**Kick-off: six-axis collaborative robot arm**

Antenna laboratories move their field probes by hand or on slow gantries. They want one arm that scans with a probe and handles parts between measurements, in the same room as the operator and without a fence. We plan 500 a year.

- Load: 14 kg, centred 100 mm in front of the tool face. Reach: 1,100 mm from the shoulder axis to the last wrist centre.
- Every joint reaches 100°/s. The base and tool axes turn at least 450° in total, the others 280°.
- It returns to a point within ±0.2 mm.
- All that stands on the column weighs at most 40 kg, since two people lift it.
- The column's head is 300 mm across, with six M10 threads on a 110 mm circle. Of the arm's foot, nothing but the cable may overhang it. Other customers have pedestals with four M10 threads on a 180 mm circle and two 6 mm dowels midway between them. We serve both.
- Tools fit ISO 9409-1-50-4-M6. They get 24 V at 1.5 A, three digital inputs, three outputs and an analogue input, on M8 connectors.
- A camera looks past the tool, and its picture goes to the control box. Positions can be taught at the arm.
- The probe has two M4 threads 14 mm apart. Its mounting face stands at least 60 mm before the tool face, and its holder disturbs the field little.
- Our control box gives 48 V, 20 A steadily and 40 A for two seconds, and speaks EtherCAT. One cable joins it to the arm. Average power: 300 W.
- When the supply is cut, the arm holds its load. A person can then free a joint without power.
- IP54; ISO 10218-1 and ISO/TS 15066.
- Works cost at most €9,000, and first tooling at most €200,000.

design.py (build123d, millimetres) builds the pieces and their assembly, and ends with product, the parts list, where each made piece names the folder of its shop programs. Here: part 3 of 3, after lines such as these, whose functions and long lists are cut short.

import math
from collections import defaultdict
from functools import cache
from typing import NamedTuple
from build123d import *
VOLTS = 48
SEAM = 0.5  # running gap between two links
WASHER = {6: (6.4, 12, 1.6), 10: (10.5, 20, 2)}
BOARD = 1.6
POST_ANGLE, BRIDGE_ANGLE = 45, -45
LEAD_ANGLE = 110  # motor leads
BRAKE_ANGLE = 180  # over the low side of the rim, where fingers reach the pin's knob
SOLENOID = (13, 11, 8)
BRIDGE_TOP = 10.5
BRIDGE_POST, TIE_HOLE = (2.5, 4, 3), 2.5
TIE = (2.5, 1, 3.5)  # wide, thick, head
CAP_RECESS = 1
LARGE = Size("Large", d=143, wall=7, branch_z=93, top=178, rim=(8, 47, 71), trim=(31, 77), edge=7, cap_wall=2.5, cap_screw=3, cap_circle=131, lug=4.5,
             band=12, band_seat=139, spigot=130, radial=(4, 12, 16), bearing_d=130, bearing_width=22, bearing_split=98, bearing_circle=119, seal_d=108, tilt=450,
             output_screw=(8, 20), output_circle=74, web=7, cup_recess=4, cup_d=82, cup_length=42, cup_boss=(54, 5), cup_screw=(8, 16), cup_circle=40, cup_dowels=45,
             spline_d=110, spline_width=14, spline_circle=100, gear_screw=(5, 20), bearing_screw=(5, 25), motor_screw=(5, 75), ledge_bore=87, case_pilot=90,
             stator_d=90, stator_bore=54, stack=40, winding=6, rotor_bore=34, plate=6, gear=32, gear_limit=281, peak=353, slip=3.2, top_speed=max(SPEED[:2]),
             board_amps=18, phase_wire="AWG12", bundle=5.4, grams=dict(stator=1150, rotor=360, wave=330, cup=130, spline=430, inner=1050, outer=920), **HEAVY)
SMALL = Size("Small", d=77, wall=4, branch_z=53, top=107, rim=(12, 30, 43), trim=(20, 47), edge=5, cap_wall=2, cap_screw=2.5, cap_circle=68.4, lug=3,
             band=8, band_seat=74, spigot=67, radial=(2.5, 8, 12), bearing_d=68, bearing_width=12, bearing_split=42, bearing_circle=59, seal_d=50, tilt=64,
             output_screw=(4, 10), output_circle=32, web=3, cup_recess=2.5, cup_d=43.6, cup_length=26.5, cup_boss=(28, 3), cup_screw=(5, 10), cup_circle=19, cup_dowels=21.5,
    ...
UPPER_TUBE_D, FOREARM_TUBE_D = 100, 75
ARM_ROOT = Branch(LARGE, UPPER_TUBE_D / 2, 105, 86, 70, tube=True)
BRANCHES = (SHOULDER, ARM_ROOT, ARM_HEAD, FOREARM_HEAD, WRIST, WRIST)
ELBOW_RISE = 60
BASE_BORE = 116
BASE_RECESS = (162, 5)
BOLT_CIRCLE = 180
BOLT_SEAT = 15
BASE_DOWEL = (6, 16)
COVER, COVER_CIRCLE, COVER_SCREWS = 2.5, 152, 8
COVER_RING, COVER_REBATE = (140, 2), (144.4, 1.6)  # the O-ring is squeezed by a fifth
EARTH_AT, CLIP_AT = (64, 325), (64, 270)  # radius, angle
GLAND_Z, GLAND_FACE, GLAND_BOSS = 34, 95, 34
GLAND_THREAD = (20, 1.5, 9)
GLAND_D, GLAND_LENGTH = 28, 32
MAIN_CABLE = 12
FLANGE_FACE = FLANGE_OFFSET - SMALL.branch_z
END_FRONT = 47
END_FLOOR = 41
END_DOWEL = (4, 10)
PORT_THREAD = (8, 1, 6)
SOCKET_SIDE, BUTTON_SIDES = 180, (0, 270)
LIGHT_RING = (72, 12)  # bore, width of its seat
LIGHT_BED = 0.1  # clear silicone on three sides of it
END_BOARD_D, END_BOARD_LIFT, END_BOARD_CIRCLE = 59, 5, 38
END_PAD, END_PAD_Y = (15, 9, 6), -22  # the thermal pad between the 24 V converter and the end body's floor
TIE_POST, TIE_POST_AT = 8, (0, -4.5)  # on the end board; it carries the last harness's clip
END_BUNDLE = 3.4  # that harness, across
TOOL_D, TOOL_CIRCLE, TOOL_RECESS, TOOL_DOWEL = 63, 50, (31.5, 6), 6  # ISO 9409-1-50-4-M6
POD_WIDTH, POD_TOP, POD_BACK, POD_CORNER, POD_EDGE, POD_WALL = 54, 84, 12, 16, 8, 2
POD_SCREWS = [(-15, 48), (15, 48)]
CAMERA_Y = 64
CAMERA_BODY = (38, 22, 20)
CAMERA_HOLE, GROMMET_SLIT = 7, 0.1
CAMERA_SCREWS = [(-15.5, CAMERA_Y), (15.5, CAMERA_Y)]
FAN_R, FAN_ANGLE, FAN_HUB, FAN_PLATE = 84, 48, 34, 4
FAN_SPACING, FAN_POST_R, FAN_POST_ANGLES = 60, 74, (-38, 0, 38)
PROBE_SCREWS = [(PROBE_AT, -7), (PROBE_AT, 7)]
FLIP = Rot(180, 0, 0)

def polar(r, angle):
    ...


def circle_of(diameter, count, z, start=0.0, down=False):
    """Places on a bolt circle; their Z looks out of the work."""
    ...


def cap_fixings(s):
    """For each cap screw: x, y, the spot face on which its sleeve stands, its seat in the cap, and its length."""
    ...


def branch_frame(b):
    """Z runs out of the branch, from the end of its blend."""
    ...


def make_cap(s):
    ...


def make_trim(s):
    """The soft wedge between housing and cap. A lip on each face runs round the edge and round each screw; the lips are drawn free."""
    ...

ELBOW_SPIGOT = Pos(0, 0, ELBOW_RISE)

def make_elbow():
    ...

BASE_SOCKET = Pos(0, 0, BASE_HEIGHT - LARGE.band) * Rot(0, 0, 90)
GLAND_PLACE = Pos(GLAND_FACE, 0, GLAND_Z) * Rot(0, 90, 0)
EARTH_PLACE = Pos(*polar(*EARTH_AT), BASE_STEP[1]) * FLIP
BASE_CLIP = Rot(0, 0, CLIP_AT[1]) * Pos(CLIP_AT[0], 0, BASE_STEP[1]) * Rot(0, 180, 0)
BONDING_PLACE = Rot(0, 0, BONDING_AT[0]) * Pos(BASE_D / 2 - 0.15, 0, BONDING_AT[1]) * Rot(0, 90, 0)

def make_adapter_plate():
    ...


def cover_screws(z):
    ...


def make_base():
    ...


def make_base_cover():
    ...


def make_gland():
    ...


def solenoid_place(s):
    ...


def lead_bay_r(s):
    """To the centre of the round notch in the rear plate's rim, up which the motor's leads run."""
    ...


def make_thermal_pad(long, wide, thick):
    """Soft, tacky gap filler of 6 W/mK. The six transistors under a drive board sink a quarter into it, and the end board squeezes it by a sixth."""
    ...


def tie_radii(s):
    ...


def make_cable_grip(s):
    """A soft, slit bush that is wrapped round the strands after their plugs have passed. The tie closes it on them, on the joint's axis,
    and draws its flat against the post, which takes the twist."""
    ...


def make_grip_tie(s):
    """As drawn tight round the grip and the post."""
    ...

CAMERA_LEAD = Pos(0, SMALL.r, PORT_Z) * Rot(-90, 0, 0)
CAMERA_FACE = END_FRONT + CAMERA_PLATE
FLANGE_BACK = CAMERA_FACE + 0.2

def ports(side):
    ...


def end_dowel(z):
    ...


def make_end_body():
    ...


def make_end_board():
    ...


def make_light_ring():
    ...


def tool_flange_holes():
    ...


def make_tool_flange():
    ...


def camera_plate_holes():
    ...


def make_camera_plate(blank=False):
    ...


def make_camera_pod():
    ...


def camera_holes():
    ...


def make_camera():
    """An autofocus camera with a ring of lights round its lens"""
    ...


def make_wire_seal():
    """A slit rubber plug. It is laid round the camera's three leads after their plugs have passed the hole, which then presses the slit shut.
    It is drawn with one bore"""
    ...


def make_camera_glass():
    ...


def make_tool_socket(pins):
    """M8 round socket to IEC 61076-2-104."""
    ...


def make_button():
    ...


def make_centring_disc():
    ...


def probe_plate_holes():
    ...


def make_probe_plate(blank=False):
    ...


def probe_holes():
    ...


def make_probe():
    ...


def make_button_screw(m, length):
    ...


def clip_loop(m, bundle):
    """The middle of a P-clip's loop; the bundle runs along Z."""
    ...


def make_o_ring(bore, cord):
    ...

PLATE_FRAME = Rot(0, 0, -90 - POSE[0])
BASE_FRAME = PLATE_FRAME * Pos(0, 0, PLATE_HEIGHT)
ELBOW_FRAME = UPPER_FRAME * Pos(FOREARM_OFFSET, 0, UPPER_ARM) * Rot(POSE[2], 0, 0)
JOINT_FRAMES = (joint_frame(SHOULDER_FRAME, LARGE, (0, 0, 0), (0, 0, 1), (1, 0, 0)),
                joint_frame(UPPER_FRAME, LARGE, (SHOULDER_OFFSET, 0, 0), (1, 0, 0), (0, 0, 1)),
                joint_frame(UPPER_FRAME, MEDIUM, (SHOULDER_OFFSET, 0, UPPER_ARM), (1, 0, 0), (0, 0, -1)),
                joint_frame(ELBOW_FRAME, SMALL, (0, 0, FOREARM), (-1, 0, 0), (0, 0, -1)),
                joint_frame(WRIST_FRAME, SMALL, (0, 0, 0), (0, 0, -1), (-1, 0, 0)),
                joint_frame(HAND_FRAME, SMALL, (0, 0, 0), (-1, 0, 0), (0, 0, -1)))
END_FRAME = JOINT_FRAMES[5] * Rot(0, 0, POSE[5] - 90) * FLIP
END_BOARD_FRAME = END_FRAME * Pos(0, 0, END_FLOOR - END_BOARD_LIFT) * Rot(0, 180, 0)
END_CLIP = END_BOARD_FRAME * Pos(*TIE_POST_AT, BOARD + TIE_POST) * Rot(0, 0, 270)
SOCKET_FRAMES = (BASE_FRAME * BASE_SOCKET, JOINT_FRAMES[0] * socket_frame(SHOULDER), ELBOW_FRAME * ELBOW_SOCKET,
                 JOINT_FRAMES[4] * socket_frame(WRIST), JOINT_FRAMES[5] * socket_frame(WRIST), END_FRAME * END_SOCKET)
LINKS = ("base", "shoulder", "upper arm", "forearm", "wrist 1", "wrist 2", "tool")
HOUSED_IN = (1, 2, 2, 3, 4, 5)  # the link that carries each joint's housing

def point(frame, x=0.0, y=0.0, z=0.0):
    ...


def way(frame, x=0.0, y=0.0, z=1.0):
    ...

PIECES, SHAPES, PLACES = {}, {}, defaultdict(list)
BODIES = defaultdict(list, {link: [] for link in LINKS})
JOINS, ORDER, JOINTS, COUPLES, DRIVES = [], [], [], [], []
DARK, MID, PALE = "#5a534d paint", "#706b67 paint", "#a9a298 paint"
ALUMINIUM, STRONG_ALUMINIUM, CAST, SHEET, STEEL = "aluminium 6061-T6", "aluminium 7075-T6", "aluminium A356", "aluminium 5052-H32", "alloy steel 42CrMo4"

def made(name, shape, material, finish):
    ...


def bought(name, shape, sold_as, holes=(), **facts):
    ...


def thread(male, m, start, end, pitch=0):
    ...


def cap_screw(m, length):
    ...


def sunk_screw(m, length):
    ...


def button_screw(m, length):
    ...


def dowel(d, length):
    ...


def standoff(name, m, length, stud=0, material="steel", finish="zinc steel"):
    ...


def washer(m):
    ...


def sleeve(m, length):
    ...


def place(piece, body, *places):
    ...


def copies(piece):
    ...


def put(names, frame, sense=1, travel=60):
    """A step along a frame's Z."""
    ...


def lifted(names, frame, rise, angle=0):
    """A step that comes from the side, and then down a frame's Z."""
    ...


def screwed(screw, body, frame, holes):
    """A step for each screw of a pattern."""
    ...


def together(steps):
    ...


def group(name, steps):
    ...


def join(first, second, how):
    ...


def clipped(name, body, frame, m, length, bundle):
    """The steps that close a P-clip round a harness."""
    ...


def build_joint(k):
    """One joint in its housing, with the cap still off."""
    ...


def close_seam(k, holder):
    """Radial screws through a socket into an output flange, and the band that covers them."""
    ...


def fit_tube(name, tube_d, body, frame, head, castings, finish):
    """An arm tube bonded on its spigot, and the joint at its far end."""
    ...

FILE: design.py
def close_grip(k):
    """The cable grip round the strands that leave a joint's tube, and its tie."""
    s, body = BRANCHES[k].size, LINKS[HOUSED_IN[k]]
    f = JOINT_FRAMES[k] * Pos(0, 0, s.board_top + BRIDGE_TOP) * Rot(0, 0, BRIDGE_ANGLE)
    grip = place(made(f"{s.name} cable grip", make_cable_grip(s), "TPE", "black rubber"), body, f)
    tie = place(bought(f"{s.rear} grip tie", make_grip_tie(s), f"heat-stabilised cable tie {TIE[0]} x 100", material="PA6", finish="white plastic", flexible=True),
                body, f * Pos(0, 0, (BRIDGE_POST[2] - TIE[0]) / 2))
    for held in (grip, [f"{s.rear} cable bridge-{k % 3 + 1}"]):
        join(tie, held, "tie")
    return [put(grip, f, 1, 15), {"put": tie, "in_place": "tied"}]


def close_cap(k):
    s, f, body = BRANCHES[k].size, JOINT_FRAMES[k], LINKS[HOUSED_IN[k]]
    trim = place(made(f"{s.name} trim", make_trim(s), "TPE", "#b3aaa0 plastic"), body, f)
    cap = place(made(f"{s.name} cap", make_cap(s), "PC-ABS", "#4c4743 plastic"), body, f)
    sleeves = [place(sleeve(s.cap_screw, round(seat - spot, 1)), body, f * Pos(x, y, spot))[0] for x, y, spot, seat, _ in cap_fixings(s)]
    screws = [place(cap_screw(s.cap_screw, length), body, f * Pos(x, y, seat))[0] for x, y, _, seat, length in cap_fixings(s)]
    if k == 5:  # it faces the forearm
        return [*[lifted(names, f, 36, 180) for names in (trim, sleeves, cap)],
                *[lifted([screw], f, s.top - seat + length + 1, 180) for screw, (*_, seat, length) in zip(screws, cap_fixings(s))]]
    return [put(names, f, 1, 80) for names in (trim, sleeves, cap, screws)]


def build_end_module():
    f, on = END_FRAME, "tool"
    body = place(made("End body", make_end_body(), ALUMINIUM, "aluminium"), on, f)
    posts = place(standoff("End board standoff", 2.5, END_BOARD_LIFT, 6), on, *[f * p for p in circle_of(END_BOARD_CIRCLE, 4, END_FLOOR, POST_ANGLE, down=True)])
    board = place(made("End board", make_end_board(), "FR4", "green plastic"), on, END_BOARD_FRAME)
    bush = place(bought("Camera grommet", make_wire_seal(), f"split three-wire sealing grommet for a {CAMERA_HOLE} mm hole", material="silicone", finish="black rubber"), on, f * CAMERA_LEAD)
    ring = place(made("Light ring", make_light_ring(), "PC", "#cfe2f3 plastic"), on, f * Pos(0, 0, END_FRONT - LIGHT_RING[1] + LIGHT_BED))
    join(bush, body, "snap")
    join(ring, body, "glue")
    tie_post = place(standoff("Tie post", 2.5, TIE_POST), on, END_BOARD_FRAME * Pos(*TIE_POST_AT, BOARD))
    card = group("end board", [{"put": board}, put(tie_post, f, -1), put(place(cap_screw(2.5, 5), on, END_BOARD_FRAME * Pos(*TIE_POST_AT) * FLIP), f)])
    pin = place(dowel(*END_DOWEL), on, f * end_dowel(FLANGE_BACK - END_DOWEL[1] / 2)[0])
    join(pin, body, "press")
    pad = place(made("End thermal pad", make_thermal_pad(*END_PAD), "silicone", "#8fa3b5 rubber"), on, f * Pos(0, END_PAD_Y, END_FLOOR) * FLIP)
    join(pad, body, "glue")
    steps = [{"put": body}, put(pin, f), put(posts, f, -1), put(pad, f, -1), put(card, f, -1),
             put(place(cap_screw(2.5, 5), on, *[END_BOARD_FRAME * p for p in circle_of(END_BOARD_CIRCLE, 4, BOARD, POST_ANGLE)]), f, -1)]
    m, pitch, length = PORT_THREAD
    stem = [thread(True, m, [0, 0, 0], [0, 0, -length], pitch)]
    for pins, port in zip((8, 5), ports(SOCKET_SIDE)):
        socket = bought(f"Tool socket {pins} pins", make_tool_socket(pins), f"sealed M8 panel socket, {pins} pins, 30 V 1.5 A, with leads", material="brass", finish="blackened steel", grams=6, threads=stem)
        steps.append(put(place(socket, on, f * port), f * port))
    button = bought("Teaching button", make_button(), "sealed push button M8, 24 V 0.1 A, with solder lugs", material="PA6", finish="dark grey plastic", grams=2, threads=stem)
    steps += [put(place(button, on, f * port), f * port) for side in BUTTON_SIDES for port in ports(side)]
    plate = place(made("Camera plate", make_camera_plate(), ALUMINIUM, "aluminium"), on, f * Pos(0, 0, END_FRONT))
    camera = place(bought("Camera", make_camera(), "sealed 5 megapixel autofocus camera with ring light, coaxial video link, 5 V 2 W", camera_holes(),
                          material="aluminium", finish="black plastic", grams=40), on, f)
    glass = place(bought("Camera glass", make_camera_glass(), "cover glass 19.8 x 1", material="glass", finish="clear"), on, f * Pos(0, CAMERA_Y, CAMERA_FACE))
    join(glass, camera, "glue")
    pillars = place(standoff("Pod spacer", 3, END_FRONT - POD_BACK - POD_WALL), on, *[f * Pos(x, y, POD_BACK + POD_WALL) for x, y in POD_SCREWS])
    front_screws = place(button_screw(3, 8), on, *[f * Pos(x, y, CAMERA_FACE) for x, y in CAMERA_SCREWS + POD_SCREWS])
    eye = group("camera", [{"put": plate}, put(camera, f, -1), put(front_screws[:2], f), put(pillars, f, -1), put(front_screws[2:], f), put(glass, f)])
    steps += [put(ring, f), put(eye, f), together(screwed(sunk_screw(2.5, 8), on, f * Pos(0, 0, END_FRONT), camera_plate_holes())), put(bush, f * CAMERA_LEAD),
              put(place(made("Tool flange", make_tool_flange(), STRONG_ALUMINIUM, "aluminium"), on, f), f),
              together(screwed(cap_screw(3, 16), on, f, tool_flange_holes()[2])), *clipped("End cable clip", on, END_CLIP, 2.5, 5, END_BUNDLE)]
    return group("end module", steps), body

def fit_probe():
    f, on = END_FRAME * Pos(0, 0, FLANGE_FACE) * Rot(0, 0, 180), "tool"
    far = FAN_PLATE + FAN_SPACING
    plates = place(made("Probe plate", make_probe_plate(), "acetal (POM)", "#ddd8c6 plastic"), on, f, f * Pos(0, 0, far))
    spots = [f * Pos(*polar(FAN_POST_R, angle)) for angle in FAN_POST_ANGLES]
    posts = place(standoff("Probe spacer", 4, FAN_SPACING, material="PA6", finish="white plastic"), on, *[p * Pos(0, 0, FAN_PLATE) for p in spots])
    probe = place(bought("Probe", make_probe(), "near-field monopole probe", probe_holes(), material="aluminium", finish="aluminium", grams=25), on, f * Pos(0, 0, far + FAN_PLATE))
    screw = button_screw(4, 10)
    head = group("probe head", [{"put": plates[1:]}, put(posts, f, -1), put(place(screw, on, *[p * Pos(0, 0, far + FAN_PLATE) for p in spots]), f),
                                put(probe, f), put(place(screw, on, *[f * Pos(x, y, far) * FLIP for x, y in PROBE_SCREWS]), f, -1)])
    seats = [f * p for p in circle_of(TOOL_CIRCLE, 4, FAN_PLATE, 45)]
    disc = place(made("Centring disc", make_centring_disc(), ALUMINIUM, "aluminium"), on, f)
    pin = place(dowel(TOOL_DOWEL, 10), on, f * probe_plate_holes()[1].places[0] * FLIP)
    join(disc, plates, "press")
    join(pin, ["Tool flange-1"], "press")
    foot = group("probe foot", [{"put": plates[:1]}, put(disc, f, -1)])
    return [put(pin, f), put(foot, f), put(place(washer(6), on, *seats), f),
            put(place(cap_screw(6, 14), on, *[p * Pos(0, 0, WASHER[6][2]) for p in seats]), f), put(head, f),
            put(place(screw, on, *[p * FLIP for p in spots]), f, -1, 20)]


def build_arm():
    joints, (end_module, end_body), j, f = [build_joint(k) for k in range(6)], build_end_module(), JOINT_FRAMES, BASE_FRAME
    base = place(made("Base", make_base(), CAST, PALE), "base", f)
    m, pitch, length = GLAND_THREAD
    gland = bought("Cable gland", make_gland(), "cable gland M20 x 1.5 with sealing ring and strain relief", material="PA6", finish="black plastic", grams=14, threads=[thread(True, m, [0, 0, 0], [0, 0, -length], pitch)])
    elbow = place(made("Elbow", make_elbow(), CAST, MID), "forearm", ELBOW_FRAME)
    steps = [{"put": base}, put(place(gland, "base", f * GLAND_PLACE), f * GLAND_PLACE),
             put(place(bought("Bonding screw", make_button_screw(4, 8), "ISO7380 M4x8", finish="stainless steel"), "base", f * BONDING_PLACE), f * BONDING_PLACE),
             put(joints[0], j[0]), *close_seam(0, base),
             put(joints[1], j[1]), *close_seam(1, ["Shoulder housing-1"]),
             *fit_tube("Upper arm", UPPER_TUBE_D, "upper arm", j[1] * branch_frame(ARM_ROOT), joints[2], ["Arm root housing-1", "Arm head housing-1"], DARK),
             put(elbow, j[2], -1), *close_seam(2, elbow),
             *fit_tube("Forearm", FOREARM_TUBE_D, "forearm", ELBOW_FRAME * ELBOW_SPIGOT, joints[3], [*elbow, "Forearm head housing-1"], MID),
             put(joints[4], j[3], -1), *close_seam(3, ["Wrist housing-1"]),
             put(joints[5], j[4], -1), *close_seam(4, ["Wrist housing-2"]),
             put(end_module, END_FRAME), *close_seam(5, end_body),
             put(place(cap_screw(4, 10), "base", f * EARTH_PLACE * Pos(0, 0, 0.8)), f, -1), *clipped("Base cable clip", "base", f * BASE_CLIP, 4, 10, LARGE.bundle),
             put(place(made("Camera pod", make_camera_pod(), "PC-ABS", "#b9b6b1 plastic"), "tool", END_FRAME), END_FRAME * Rot(-90, 0, 0)),
             put(place(button_screw(3, 8), "tool", *[END_FRAME * Pos(x, y, POD_BACK) * FLIP for x, y in POD_SCREWS]), END_FRAME, -1),
             *[step for k in range(6) for step in close_grip(k) + close_cap(k)],
             put(place(bought("Cover O-ring", make_o_ring(*COVER_RING), "ORING {}x{}".format(*COVER_RING)), "base", f * Pos(0, 0, BASE_RECESS[1] + COVER_REBATE[1] / 2)), f, -1),
             put(place(made("Base cover", make_base_cover(), SHEET, "aluminium"), "base", f * Pos(0, 0, BASE_RECESS[1] - COVER)), f, -1),
             put(place(button_screw(3, 8), "base", *[f * p for p in cover_screws(BASE_RECESS[1] - COVER)]), f, -1)]
    plate = place(made("Adapter plate", make_adapter_plate(), ALUMINIUM, "aluminium"), "base", PLATE_FRAME)
    pins = place(dowel(*BASE_DOWEL), "base", *[f * p for p in circle_of(BOLT_CIRCLE, 2, -10, 90)])
    for pin in pins:
        join([pin], plate, "press")
    steps += [put(group("adapter", [{"put": plate}, put(pins, f)]), f, -1),
              *[lifted(place(piece, "base", f * Pos(*polar(BOLT_CIRCLE / 2, angle), BOLT_SEAT + z)), f, 35, angle)
                for piece, z in ((washer(10), 0), (cap_screw(10, 30), WASHER[10][2])) for angle in range(45, 360, 90)], *fit_probe()]
    ORDER.extend(steps)


# ================================================================ wiring
# 48 V comes from the control box by the main cable. The box's breaker passes 20 A, and 40 A for two seconds; lifting the rated load at top speed,
#   J2 takes 15.5 A and J3 11.5 A, for 1.5 s at most. Its chopper takes what the motors give back, and its stop circuit cuts the supply.
#   A fuse stands wherever the wire gets thinner: 15 A before Link 2, and 6.3 A before Link 3.
# "Link 1" to "Link 6" go from board to board: the supply, two screened EtherCAT pairs and the camera's coaxial line, each with a plug that passes the
#   cable tubes. They are fine-stranded, lie loose and greased in an open braid, are held on both sides of each joint, and are untwisted at mid-travel.
#   Beyond the tubes of J1, J4, J5 and J6 they lie in a loose coil round the axis, which winds up, opens and spreads the twist over its length.
#   Each screen is on ground at the end toward the base, and coupled by capacitors at the other, so that it carries no return current.
# The main cable has the same two pairs and a coaxial element.
#   Link 6 flexes most and feeds no motor: its pairs are twisted without screen or jacket, and a shrink sleeve on its braid fills the grip.
# On each drive board: polymer capacitors and a suppressor across the supply; from 54 V on the controller shorts the windings.
#   Motor: 18 A and 23 A peak (J2, and J1 up to 120 N m at the joint), 13 and 16 A (J3), 3.9 and 5.3 A (J4 to J6), derated by thermistors in the winding and at the transistors.
#   A second controller watches the first, and can cut the gate drivers and the brake by itself. Both encoder readers sit on the board.
#   They read one turn; the controller stores which turn J1 and J6 stand on, and the brakes keep them there, unless a push slips J1's ring.
# On the end board, behind a fuse: 24 V, 1.5 A in all, through a current limiter for the tool sockets, and 5 V for the camera and the lights.
DIGITAL_PINS = ("TOOL_24V", "DI0", "DI1", "DI2", "DO0", "DO1", "DO2", "GND")
ANALOGUE_PINS = ("SENSOR_24V", "DI3", "DO3", "AI0", "GND")
BUTTON_PINS = ("KEY0", "GND", "KEY1", "GND", "KEY2", "GND", "KEY3", "GND")
CAMERA_PINS = ("+5V", "GND")
BUS_PINS, SCREEN_PIN = dict(TXP=1, TXN=2, RXP=4, RXN=5), 3
POLES, XT30_POLES = (1, 2), (2, 1)  # the pins of plus and minus; Link 2 has XT30 plugs, whose housings are marked so
BREAKER, ELBOW_FUSE, WRIST_FUSE, SOCKET_AMPS = 20, 15, 6.3, (1.5, 0.5)
COLOURS = ("brown", "white", "green", "yellow", "grey", "pink", "red", "blue")
SUPPLY = [("AWG14", BREAKER, LARGE.bundle)] * 2 + [("AWG16", ELBOW_FUSE, 4.7)] + [("AWG20", WRIST_FUSE, SMALL.bundle)] * 4  # into each board: wire, amps, bundle
PAIR, BARE_PAIR, COAX = 1.3, 0.9, 0.5  # across; the coaxial line is sleeved up to 0.81 in its plugs
# The coils, from the tube's mouth outward at steps of 45 degrees: radius, and distance from the output flange
BASE_COIL = ((4, 14), (12, 24), (19, 30), (24, 33), (28, 35), (32, 36), (35, 37), (38, 38), (40, 39), *((r, r - 3) for r in range(42, 53)))
WRIST_COIL = ((6, 7), (13, 7), (18, 5), (21, 4), (22, 4), (22, 4), (22, 5), (22, 6), (22, 7), (22, 9), (22, 10), (21, 12))
END_COIL = ((3, 7), (9, 12), (17, 12), (23, 9), (26, 6), (26, 5), (25, 6), (23, 8), (19, 11), (14, 14))
# Free lengths from hold to hold, in the order of each harness's runs
MAIN_LENGTHS = (60.5, 65, 85, 810, 70, 49, 45, 45)
LINK_LENGTHS = ((44, 17, 20, 275, 49, 45, 45), (65, 17, 20, 595, 42, 25, 20), (50, 50, 45, 655, 32, 20, 16),
                (31, 34, 35, 295, 32, 20, 16), (31, 34, 35, 295, 32, 20, 16), (31, 34, 35, 235, 24, 30, 40))
JOINT_LEADS = {"Large": (80, 60, 39), "Medium": (75, 45, 39), "Small": (65, 45, 36)}  # motor, thermistor, brake
SOCKET_LEADS, BUTTON_LEADS, CAMERA_LEADS = (25, 17), (18, 18, 26, 32, 22), (22, 35, 38)


def copy_in(k, piece):
    s = BRANCHES[k].size
    return f"{s.name} {piece}-{sum(b.size is s for b in BRANCHES[: k + 1])}"


BOARDS = [*(copy_in(k, "drive board") for k in range(6)), "End board-1"]


def harness(name, after, ends, holds, runs, lengths, **strands):
    """A run is given as its ends, holds and points; the cut lengths go in behind each end and hold. The long run through a joint has a braid against chafing."""
    lengths = iter(lengths)
    runs = [[item for stop in run[:-1] for item in ([stop, next(lengths)] if isinstance(stop, str) else [stop])] + run[-1:] for run in runs]
    return {"name": name, "after": after, "ends": ends, "holds": holds, "runs": [{"via": run, "cover": "braid"} if run[-1] == "in" else run for run in runs], **strands}


def plug(k, number, **more):
    return {"board": BOARDS[k], "ref": f"J{number}", "keyed": "by its label and the length of its leads", **more}


def link_plugs(k, side, exit_way):
    """Supply, bus and video, where they come in to a board or go out. With AWG20, a Nano-Fit contact is rated for 8 A."""
    supply, bus, video = (1, 2, 3) if k == 6 else (1, 3, 5) if side == "in" else (10 if k == 1 else 2, 4, 6)
    rating = {"amps": 8} if k + (side == "out") > 2 else {}
    return {f"supply {side}": plug(k, supply, **rating), f"bus {side}": plug(k, bus), f"video {side}": plug(k, video, exit=exit_way)}


def over_board(k, r, angle, high=20):
    s = BRANCHES[k].size
    return point(JOINT_FRAMES[k], *polar(r, angle), min(s.board_top + high, s.top - s.cap_wall - CAP_RECESS - 2))


def coil(frame, turns, last, sense):
    """The fitter's points on a coil before an output flange. The frame's origin lies on that flange, and its Z points away from it."""
    return [point(frame, *polar(r, last + sense * 45 * (n + 1 - len(turns))), z) for n, (r, z) in enumerate(turns)]


def clip_hold(name, frame, m, bundle):
    return {"by": f"{name}-1", "at": point(frame * clip_loop(m, bundle)), "along": way(frame * clip_loop(m, bundle)), "after": f"{name}-1"}


def at_tube(k, side):
    """Where a harness leaves a joint's tube: its plugs, its grip in the bridge, the runs between them, and its way on down the tube."""
    s, f, grip = BRANCHES[k].size, JOINT_FRAMES[k], copy_in(k, "cable grip")
    tie = {"by": grip, "at": point(f, z=s.board_top + BRIDGE_TOP + 1), "along": way(f), "after": grip}
    runs = [[side, over_board(k, 0.55 * s.plug_r, 20, 36), f"supply {side}"], [side, over_board(k, 0.55 * s.plug_r, -10, 24), f"bus {side}"],
            [side, over_board(k, 0.5 * s.plug_r, -30), over_board(k, s.encoder / 2 + 3, -26, 8), f"video {side}"]]
    return link_plugs(k, side, way(f, -1, -0.3, 0)), tie, runs, [point(f, z=z) for z in (s.plate_end, s.ledge, s.tube_start - 2)]


def at_branch(k, side):
    """The same where it leaves a joint's branch; there it is tied across an arm of the bridge."""
    b, f, bundle = BRANCHES[k], JOINT_FRAMES[k], SUPPLY[k + (side == "out")][2]
    s, bridge = b.size, f * Rot(0, 0, BRIDGE_ANGLE)
    beside = (max(s.board_d, s.spline_d) / 2 + s.r - s.wall) / 2
    tie = {"tie": f"{s.rear} cable bridge-{k % 3 + 1}", "at": point(bridge, sum(tie_radii(s)) / 2, 0, s.board_top + BRIDGE_TOP + bundle / 2 + 0.1), "along": way(bridge, 0, 1, 0)}
    runs = [[side, over_board(k, s.plug_r - 5, 270, 36), f"supply {side}"], [side, f"bus {side}"], [side, over_board(k, s.encoder / 2 + 4, 292, 7), f"video {side}"]]
    onward = [over_board(k, beside - 6, -12, 10), point(f, beside, 0, s.board_top), point(f, beside + 3, 0, s.branch_z + 12), point(f, b.length - 3, 0, s.branch_z + 1)]
    return link_plugs(k, side, way(f, 0, 1, 0)), tie, runs, onward


def at_tool():
    """It is plugged and clipped while the end module lies open, and coiled and threaded up the last tube as the module goes on."""
    f = END_BOARD_FRAME
    ends = {name: end | {"after": "Tool flange-1"} for name, end in link_plugs(6, "in", way(f, 1, 1, 0)).items()}
    runs = [["in", point(f, 6, -4, TIE_POST), name] for name in ends]
    return ends, clip_hold("End cable clip", END_CLIP, 2.5, END_BUNDLE), runs, coil(END_FRAME * Pos(0, 0, SEAM + SMALL.band), END_COIL, 315, -1)[::-1]


def link_strands(k):
    """What runs into board k. Each pair crosses from a transmitter to a receiver."""
    size, amps, _ = SUPPLY[k]
    plus, minus = XT30_POLES if k == 2 else POLES
    wires = [["OUTLET>" * (k in (2, 3)) + "+48V", f"supply out.{plus}", f"supply in.{plus}", f"{size} PTFE flex red", amps],
             ["GND", f"supply out.{minus}", f"supply in.{minus}", f"{size} PTFE flex black", amps]]
    cables = [{"kind": "micro coax robot cable", "d": COAX, "from": "video out", "to": "video in", "cores": [["VIDEO", "1" if k else "9", "1", "violet AWG36", 0.01]]}]
    for near, far, colours in (("TX", "RX", ("yellow", "orange")), ("RX", "TX", ("white", "blue"))):
        cores = [[f"OUT_{near}{pole}>IN_{far}{pole}", str(BUS_PINS[near + pole]), str(BUS_PINS[far + pole]), colour, 0.02] for pole, colour in zip("PN", colours)]
        screen = ["GND>BUS_SCREEN", str(SCREEN_PIN), str(SCREEN_PIN), "grey", 0]
        kind, across, cores = ("twisted pair", BARE_PAIR, cores) if k == 6 else ("screened twisted pair", PAIR, [*cores, screen])
        cables.append({"kind": f"2x0.035 {kind} robot cable", "d": across, "from": "bus out", "to": "bus in", "cores": cores})
    return {"wires": wires, "cables": cables}


def base_harness():
    """In the base the cable is spliced to loose strands like a link's, its coaxial element core to core and screen to screen;
    its outer screen goes with the earth core to the casting. A clip beyond the splice takes J1's twist, so that the splice lies still."""
    f, gland, (ends, tie, runs, tube), strands = BASE_FRAME, BASE_FRAME * GLAND_PLACE, at_tube(0, "in"), link_strands(0)
    cores = [["+48V", "6", "6", "red", BREAKER], ["GND", "7", "7", "black", BREAKER], ["PE", "8", "8", "green-yellow", 0]]
    for wire, core in zip(strands["wires"], cores):
        wire[1] = f"splice.{core[2]}"
    for cable in strands["cables"]:
        cable["from"] = "splice"
        cores += [[net.split(">")[0], pin, pin, f"{colour.split()[0]} 0.14 mm2", amps] for net, pin, _, colour, amps in cable["cores"] if all(pin != core[1] for core in cores)]
    strands["wires"].append(["PE", "splice.8", "earth.1", "AWG14 PTFE flex green-yellow"])
    strands["cables"].append({"kind": "3x4 + 2x2x0.14 + RG178 screened hybrid robot cable", "d": MAIN_CABLE, "from": "box", "to": "splice", "cores": cores})
    ends |= {"box": {"by": "open", "at": point(f, 170, 0, 25), "out": way(f, -3.3, 0, 1)},  # from here it goes on to the control box
             "splice": {"by": "splice", "at": point(f, BASE_BORE / 2 - 12, 0, GLAND_Z), "along": way(f, -1, 0, 0)},
             "earth": {"on": "Base-1", "by": "ring M4", "at": point(f * EARTH_PLACE), "out": way(f, *polar(-1, EARTH_AT[1]), 0), "row": way(f, z=-1)}}
    ends["supply in"]["fitted_in_place"] = True  # it is too large for the gland
    holds = {"gland": {"by": "Cable gland-1", "at": point(gland, z=GLAND_LENGTH / 2), "along": way(gland)}, "in": tie,
             "clip": clip_hold("Base cable clip", f * BASE_CLIP, 4, LARGE.bundle)}
    runs = [["box", "gland", "splice", point(f, 28, -16, 30), point(f, 20, -46, 16), "clip", *coil(f * BASE_SOCKET * FLIP, BASE_COIL, 225, -1)[::-1], *tube[::-1], "in"],
            ["splice", point(f, 26, -10, 26), "earth"], *runs]
    return harness("Main cable", "@J1 joint", ends, holds, runs, MAIN_LENGTHS, **strands)


def link_harness(k):
    """From the board of joint k to the next. The two large joints are fed through their tubes and feed on through their branches; the others the other way."""
    out_ends, out_tie, out_runs, start = (at_branch if k < 2 else at_tube)(k, "out")
    in_ends, in_tie, in_runs, finish = at_tool() if k == 5 else (at_branch if k else at_tube)(k + 1, "in")
    elbow = [point(ELBOW_FRAME, 12, 0, 14), point(ELBOW_FRAME, z=2 * ELBOW_RISE)] * (k == 2)
    if k in (3, 4):
        start, finish = start + coil(SOCKET_FRAMES[k] * FLIP, WRIST_COIL, 270, 1), finish[:2]
    return harness(f"Link {k + 1}", f"@J{k + 2} joint" if k < 5 else "@end module", out_ends | in_ends, {"out": out_tie, "in": in_tie},
                   [*out_runs, ["out", *start, *elbow, *finish[::-1], "in"], *in_runs], LINK_LENGTHS[k], **link_strands(k + 1))


def joint_harnesses(k):
    s, f = BRANCHES[k].size, JOINT_FRAMES[k]
    edge, brake, notch = s.board_d / 2 + 2.2, f * solenoid_place(s), f * Rot(0, 0, LEAD_ANGLE)
    rise = max(edge, lead_bay_r(s) - 2)

    def from_winding(y):
        end = {"on": copy_in(k, "stator"), "by": "lead", "at": point(notch, s.stator_d / 2 - 2, y, s.stack_end + s.winding / 2), "out": way(notch, 1, 0, 0), "row": way(notch, 0, 1, 0)}
        return end, [point(notch, rise, y, s.plate_end + 2), point(notch, rise, y, s.board_top + 3)]

    coil = {"on": f"{s.rear} brake solenoid-{k % 3 + 1}", "by": "lead", "at": point(brake, SOLENOID[0] - 3, -SOLENOID[1] / 2, 5), "out": way(brake, 0, -1, 0), "row": way(f)}
    phases = [(f"PHASE_{phase}", pin, f"{s.phase_wire} PTFE {colour}", s.amps) for pin, (phase, colour) in enumerate(zip("UVW", ("red", "white", "black")), 1)]
    leads = {"motor": (*from_winding(-1), phases),
             "thermistor": (*from_winding(s.lead_notch / 2 - 1), [("T_MOTOR", 1, "AWG28 PTFE yellow", 0.001), ("GND", 2, "AWG28 PTFE yellow", 0.001)]),
             "brake": (coil, [point(f, *polar(edge, BRAKE_ANGLE - 18), s.board_top), over_board(k, edge - 5, BRAKE_ANGLE - 25, 12)],
                       [("FUSED", 1, "AWG28 PTFE blue", 0.125), ("BRAKE_COIL", 3, "AWG28 PTFE blue", 0.125)])}
    leads["motor"][1].append(over_board(k, edge - 2, LEAD_ANGLE - 5, 32))
    return [harness(f"J{k + 1} {name}", end["on"], {"unit": end, "board": plug(k, 7 + n, after=BOARDS[k])}, {}, [["unit", *path, "board"]], [JOINT_LEADS[s.name][n]],
                    wires=[[net, f"unit.{lead}", f"board.{pin}", *rest] for lead, (net, pin, *rest) in enumerate(wires, 1)])
            for n, (name, (end, path, wires)) in enumerate(leads.items())]


def end_harnesses():
    f = END_FRAME

    def leads_of(copy, port, by="lead"):
        return {"on": copy, "by": by, "at": point(f * port, z=-PORT_THREAD[2]), "out": way(f * port, z=-1), "row": way(f), "pitch": 0.8}

    def wires(nets, to, amps=0.0):
        supply = (nets[0], nets[-1]) if amps else ()
        return [[net, f"board.{pin + 1}", to(pin), f"AWG{26 if net in supply else 28} PTFE {COLOURS[pin]}", amps if net in supply else 0.1] for pin, net in enumerate(nets)]

    made_up = []
    for nets, number, port, amps, length in zip((DIGITAL_PINS, ANALOGUE_PINS), (5, 6), ports(SOCKET_SIDE), SOCKET_AMPS, SOCKET_LEADS):
        socket = f"Tool socket {len(nets)} pins-1"
        made_up.append(harness(socket[:-2], socket, {"board": plug(6, number, fitted_in_place=True), "socket": leads_of(socket, port)}, {}, [["board", "socket"]], [length],
                               wires=wires(nets, lambda pin: f"socket.{pin + 1}", amps)))
    keys = {f"key{k}": leads_of(f"Teaching button-{k + 1}", port, "solder") for k, port in enumerate(port for side in BUTTON_SIDES for port in ports(side))}
    made_up.append(harness("Buttons", "Teaching button-4", {"board": plug(6, 7), **keys}, {"fork": {"at": point(f, 19, -14, 22), "along": way(f, 0, -1, 0)}},
                           [["board", "fork"], *(["fork", key] for key in keys)], BUTTON_LEADS, wires=wires(BUTTON_PINS, lambda pin: f"key{pin // 2}.{pin % 2 + 1}")))
    ends = {"board": plug(6, 8), "video": plug(6, 4, exit=way(f, 0, 1, 0)),
            "camera": {"on": "Camera-1", "by": "lead", "at": point(f, 0, CAMERA_Y, END_FRONT - CAMERA_BODY[2]), "out": way(f, z=-1), "row": way(f, 1, 0, 0)}}
    grommet = {"by": "Camera grommet-1", "at": point(f * CAMERA_LEAD, z=-4), "along": way(f * CAMERA_LEAD), "after": "Camera grommet-1"}
    made_up.append(harness("Camera", "@camera", ends, {"grommet": grommet},
                           [["board", "grommet", "camera"], ["video", "grommet"]], CAMERA_LEADS, wires=wires(CAMERA_PINS, lambda pin: f"camera.{pin + 1}", 0.4),
                           cables=[{"kind": "micro coax", "d": COAX, "from": "video", "to": "camera"}]))
    return made_up


def harnesses():
    return [base_harness(), *map(link_harness, range(6)), *(h for k in range(6) for h in joint_harnesses(k)), *end_harnesses()]


if __name__ == "__main__":
    build_arm()
    assembly = Compound(children=[
        *copies("Large motor shaft"),  # Large motor shaft
        *copies("Large rotor"),  # Large rotor
        *copies("Large stator"),  # Large stator
        *copies("Large motor case"),  # Large motor case
        *copies("Large rear plate"),  # Large rear plate
        *copies("Bearing 6805 inner ring"),  # Bearing 6805 inner ring
        *copies("Bearing 6805 outer ring"),  # Bearing 6805 outer ring
        *copies("Large wave spring"),  # Large wave spring
        *copies("Large wave generator"),  # Large wave generator
        *copies("Large tube seal"),  # Large tube seal
        *copies("J1 tolerance ring"),  # J1 tolerance ring
        *copies("Large brake star"),  # Large brake star
        *copies("Large retaining ring"),  # Large retaining ring
        *copies("Large motor encoder ring"),  # Large motor encoder ring
        *copies("Large clamp ring"),  # Large clamp ring
        *copies("Countersunk screw M2x4"),  # Countersunk screw M2x4
        *copies("Large brake solenoid"),  # Large brake solenoid
        *copies("Large brake pin"),  # Large brake pin
        *copies("Brake pin bush"),  # Brake pin bush
        *copies("Large standoff"),  # Large standoff
        *copies("Cap screw M4x16"),  # Cap screw M4x16
        *copies("Cap screw M2.5x5"),  # Cap screw M2.5x5
        *copies("Shoulder housing"),  # Shoulder housing
        *copies("Large circular spline"),  # Large circular spline
        *copies("Large flexspline"),  # Large flexspline
        *copies("Large output bearing inner ring"),  # Large output bearing inner ring
        *copies("Large output bearing outer ring"),  # Large output bearing outer ring
        *copies("Large lip seal"),  # Large lip seal
        *copies("Dowel 4x10"),  # Dowel 4x10
        *copies("Large output flange"),  # Large output flange
        *copies("Large cable tube"),  # Large cable tube
        *copies("Cap screw M8x16"),  # Cap screw M8x16
        *copies("Cap screw M5x25"),  # Cap screw M5x25
        *copies("Large tube O-ring"),  # Large tube O-ring
        *copies("Large mouth bush"),  # Large mouth bush
        *copies("Cap screw M5x20"),  # Cap screw M5x20
        *copies("Cap screw M8x20"),  # Cap screw M8x20
        *copies("Cap screw M5x75"),  # Cap screw M5x75
        *copies("Large thermal pad"),  # Large thermal pad
        *copies("Large drive board"),  # Large drive board
        *copies("Cap screw M3x6"),  # Cap screw M3x6
        *copies("Large cable bridge"),  # Large cable bridge
        *copies("Cap screw M3x20"),  # Cap screw M3x20
        *copies("Bearing 6704 inner ring"),  # Bearing 6704 inner ring
        *copies("Bearing 6704 outer ring"),  # Bearing 6704 outer ring
        *copies("Large output encoder ring"),  # Large output encoder ring
        *copies("Set screw M2x4"),  # Set screw M2x4
        *copies("Large tolerance ring"),  # Large tolerance ring
        *copies("Arm root housing"),  # Arm root housing
        *copies("Medium motor shaft"),  # Medium motor shaft
        *copies("Medium rotor"),  # Medium rotor
        *copies("Medium stator"),  # Medium stator
        *copies("Medium motor case"),  # Medium motor case
        *copies("Medium rear plate"),  # Medium rear plate
        *copies("Medium wave generator"),  # Medium wave generator
        *copies("Medium tolerance ring"),  # Medium tolerance ring
        *copies("Medium standoff"),  # Medium standoff
        *copies("Arm head housing"),  # Arm head housing
        *copies("Medium circular spline"),  # Medium circular spline
        *copies("Medium flexspline"),  # Medium flexspline
        *copies("Medium output bearing inner ring"),  # Medium output bearing inner ring
        *copies("Medium output bearing outer ring"),  # Medium output bearing outer ring
        *copies("Medium lip seal"),  # Medium lip seal
        *copies("Medium output flange"),  # Medium output flange
        *copies("Medium cable tube"),  # Medium cable tube
        *copies("Cap screw M6x12"),  # Cap screw M6x12
        *copies("Cap screw M4x20"),  # Cap screw M4x20
        *copies("Cap screw M4x55"),  # Cap screw M4x55
        *copies("Medium drive board"),  # Medium drive board
        *copies("Small motor shaft"),  # Small motor shaft
        *copies("Small rotor"),  # Small rotor
        *copies("Small stator"),  # Small stator
        *copies("Small motor case"),  # Small motor case
        *copies("Small rear plate"),  # Small rear plate
        *copies("Bearing 6802 inner ring"),  # Bearing 6802 inner ring
        *copies("Bearing 6802 outer ring"),  # Bearing 6802 outer ring
        *copies("Small wave spring"),  # Small wave spring
        *copies("Small wave generator"),  # Small wave generator
        *copies("Small tube seal"),  # Small tube seal
        *copies("Small tolerance ring"),  # Small tolerance ring
        *copies("Small brake star"),  # Small brake star
        *copies("Small retaining ring"),  # Small retaining ring
        *copies("Small motor encoder ring"),  # Small motor encoder ring
        *copies("Small clamp ring"),  # Small clamp ring
        *copies("Small brake solenoid"),  # Small brake solenoid
        *copies("Small brake pin"),  # Small brake pin
        *copies("Small standoff"),  # Small standoff
        *copies("Forearm head housing"),  # Forearm head housing
        *copies("Small circular spline"),  # Small circular spline
        *copies("Small flexspline"),  # Small flexspline
        *copies("Small output bearing inner ring"),  # Small output bearing inner ring
        *copies("Small output bearing outer ring"),  # Small output bearing outer ring
        *copies("Small lip seal"),  # Small lip seal
        *copies("Dowel 3x8"),  # Dowel 3x8
        *copies("Small output flange"),  # Small output flange
        *copies("Small cable tube"),  # Small cable tube
        *copies("Cap screw M5x10"),  # Cap screw M5x10
        *copies("Cap screw M3x16"),  # Cap screw M3x16
        *copies("Small tube O-ring"),  # Small tube O-ring
        *copies("Small mouth bush"),  # Small mouth bush
        *copies("Cap screw M3x12"),  # Cap screw M3x12
        *copies("Cap screw M4x10"),  # Cap screw M4x10
        *copies("Cap screw M3x40"),  # Cap screw M3x40
        *copies("Small thermal pad"),  # Small thermal pad
        *copies("Small drive board"),  # Small drive board
        *copies("Cap screw M2.5x6"),  # Cap screw M2.5x6
        *copies("Small cable bridge"),  # Small cable bridge
        *copies("Cap screw M2.5x20"),  # Cap screw M2.5x20
        *copies("Bearing 6701 inner ring"),  # Bearing 6701 inner ring
        *copies("Bearing 6701 outer ring"),  # Bearing 6701 outer ring
        *copies("Small output encoder ring"),  # Small output encoder ring
        *copies("Wrist housing"),  # Wrist housing
        *copies("End body"),  # End body
        *copies("End board standoff"),  # End board standoff
        *copies("End board"),  # End board
        *copies("End thermal pad"),  # End thermal pad
        *copies("Camera grommet"),  # Camera grommet
        *copies("Light ring"),  # Light ring
        *copies("Tie post"),  # Tie post
        *copies("Tool socket 8 pins"),  # Tool socket 8 pins
        *copies("Tool socket 5 pins"),  # Tool socket 5 pins
        *copies("Teaching button"),  # Teaching button
        *copies("Camera plate"),  # Camera plate
        *copies("Camera"),  # Camera
        *copies("Camera glass"),  # Camera glass
        *copies("Pod spacer"),  # Pod spacer
        *copies("Button screw M3x8"),  # Button screw M3x8
        *copies("Countersunk screw M2.5x8"),  # Countersunk screw M2.5x8
        *copies("Tool flange"),  # Tool flange
        *copies("End cable clip"),  # End cable clip
        *copies("Base"),  # Base
        *copies("Cable gland"),  # Cable gland
        *copies("Elbow"),  # Elbow
        *copies("Bonding screw"),  # Bonding screw
        *copies("Large seam band"),  # Large seam band
        *copies("Countersunk screw M4x12"),  # Countersunk screw M4x12
        *copies("Upper arm tube"),  # Upper arm tube
        *copies("Upper arm band"),  # Upper arm band
        *copies("Countersunk screw M4x10"),  # Countersunk screw M4x10
        *copies("Medium seam band"),  # Medium seam band
        *copies("Countersunk screw M3x10"),  # Countersunk screw M3x10
        *copies("Forearm tube"),  # Forearm tube
        *copies("Forearm band"),  # Forearm band
        *copies("Small seam band"),  # Small seam band
        *copies("Base cable clip"),  # Base cable clip
        *copies("Camera pod"),  # Camera pod
        *copies("Large cable grip"),  # Large cable grip
        *copies("Large grip tie"),  # Large grip tie
        *copies("Large trim"),  # Large trim
        *copies("Large cap"),  # Large cap
        *copies("Sleeve 4x10.5"),  # Sleeve 4x10.5
        *copies("Sleeve 4x24.5"),  # Sleeve 4x24.5
        *copies("Cap screw M3x30"),  # Cap screw M3x30
        *copies("Medium cable grip"),  # Medium cable grip
        *copies("Medium trim"),  # Medium trim
        *copies("Medium cap"),  # Medium cap
        *copies("Sleeve 3.5x9"),  # Sleeve 3.5x9
        *copies("Sleeve 3.5x18"),  # Sleeve 3.5x18
        *copies("Cap screw M2.5x16"),  # Cap screw M2.5x16
        *copies("Cap screw M2.5x25"),  # Cap screw M2.5x25
        *copies("Small cable grip"),  # Small cable grip
        *copies("Small grip tie"),  # Small grip tie
        *copies("Small trim"),  # Small trim
        *copies("Small cap"),  # Small cap
        *copies("Sleeve 3.5x8"),  # Sleeve 3.5x8
        *copies("Sleeve 3.5x11"),  # Sleeve 3.5x11
        *copies("Cap screw M2.5x12"),  # Cap screw M2.5x12
        *copies("Cover O-ring"),  # Cover O-ring
        *copies("Base cover"),  # Base cover
        *copies("Adapter plate"),  # Adapter plate
        *copies("Dowel 6x16"),  # Dowel 6x16
        *copies("Washer M10"),  # Washer M10
        *copies("Cap screw M10x30"),  # Cap screw M10x30
        *copies("Probe plate"),  # Probe plate
        *copies("Probe spacer"),  # Probe spacer
        *copies("Probe"),  # Probe
        *copies("Button screw M4x10"),  # Button screw M4x10
        *copies("Centring disc"),  # Centring disc
        *copies("Dowel 6x10"),  # Dowel 6x10
        *copies("Washer M6"),  # Washer M6
        *copies("Cap screw M6x14"),  # Cap screw M6x14
    ])

    product = {
        "name": "Six-axis collaborative robot arm",
        "yearly": 500,
        "pieces": PIECES,
        "bodies": BODIES,
        "joins": JOINS,
        "joints": JOINTS,
        "couples": COUPLES,
        "drives": DRIVES,
        "tools": [{"on": "Tool flange-1", "at": point(END_FRAME, z=FLANGE_FACE), "payload_kg": 14}],
        "harnesses": harnesses(),
        "order": ORDER,
        "show": [{"move": {"J1": -25, "J2": 12, "J3": 14, "J4": 26, "J5": -25}, "seconds": 1},
                 {"move": {"J1": 30, "J5": 30}, "seconds": 1.2},
                 {"move": {"J2": 28, "J3": 22, "J4": 50, "J6": -135}, "seconds": 1.2},
                 {"move": {"J1": -25, "J5": -25, "J6": 135}, "seconds": 2},
                 {"move": {"J1": 0, "J2": 0, "J3": 0, "J4": 0, "J5": 0, "J6": 0}, "seconds": 1.3}],
        "carries": [{"on": ["Tool flange-1"], "newtons": 137}],
        "stands": False,
        "mounted": ["Adapter plate-1"],
        "spec": {"grams": 34800, "volts": VOLTS, "watts": 300, "ip": 54, "mates": [["Tool flange-1", "PCD 50"], ["Base-1", "PCD 180"]]},
    }
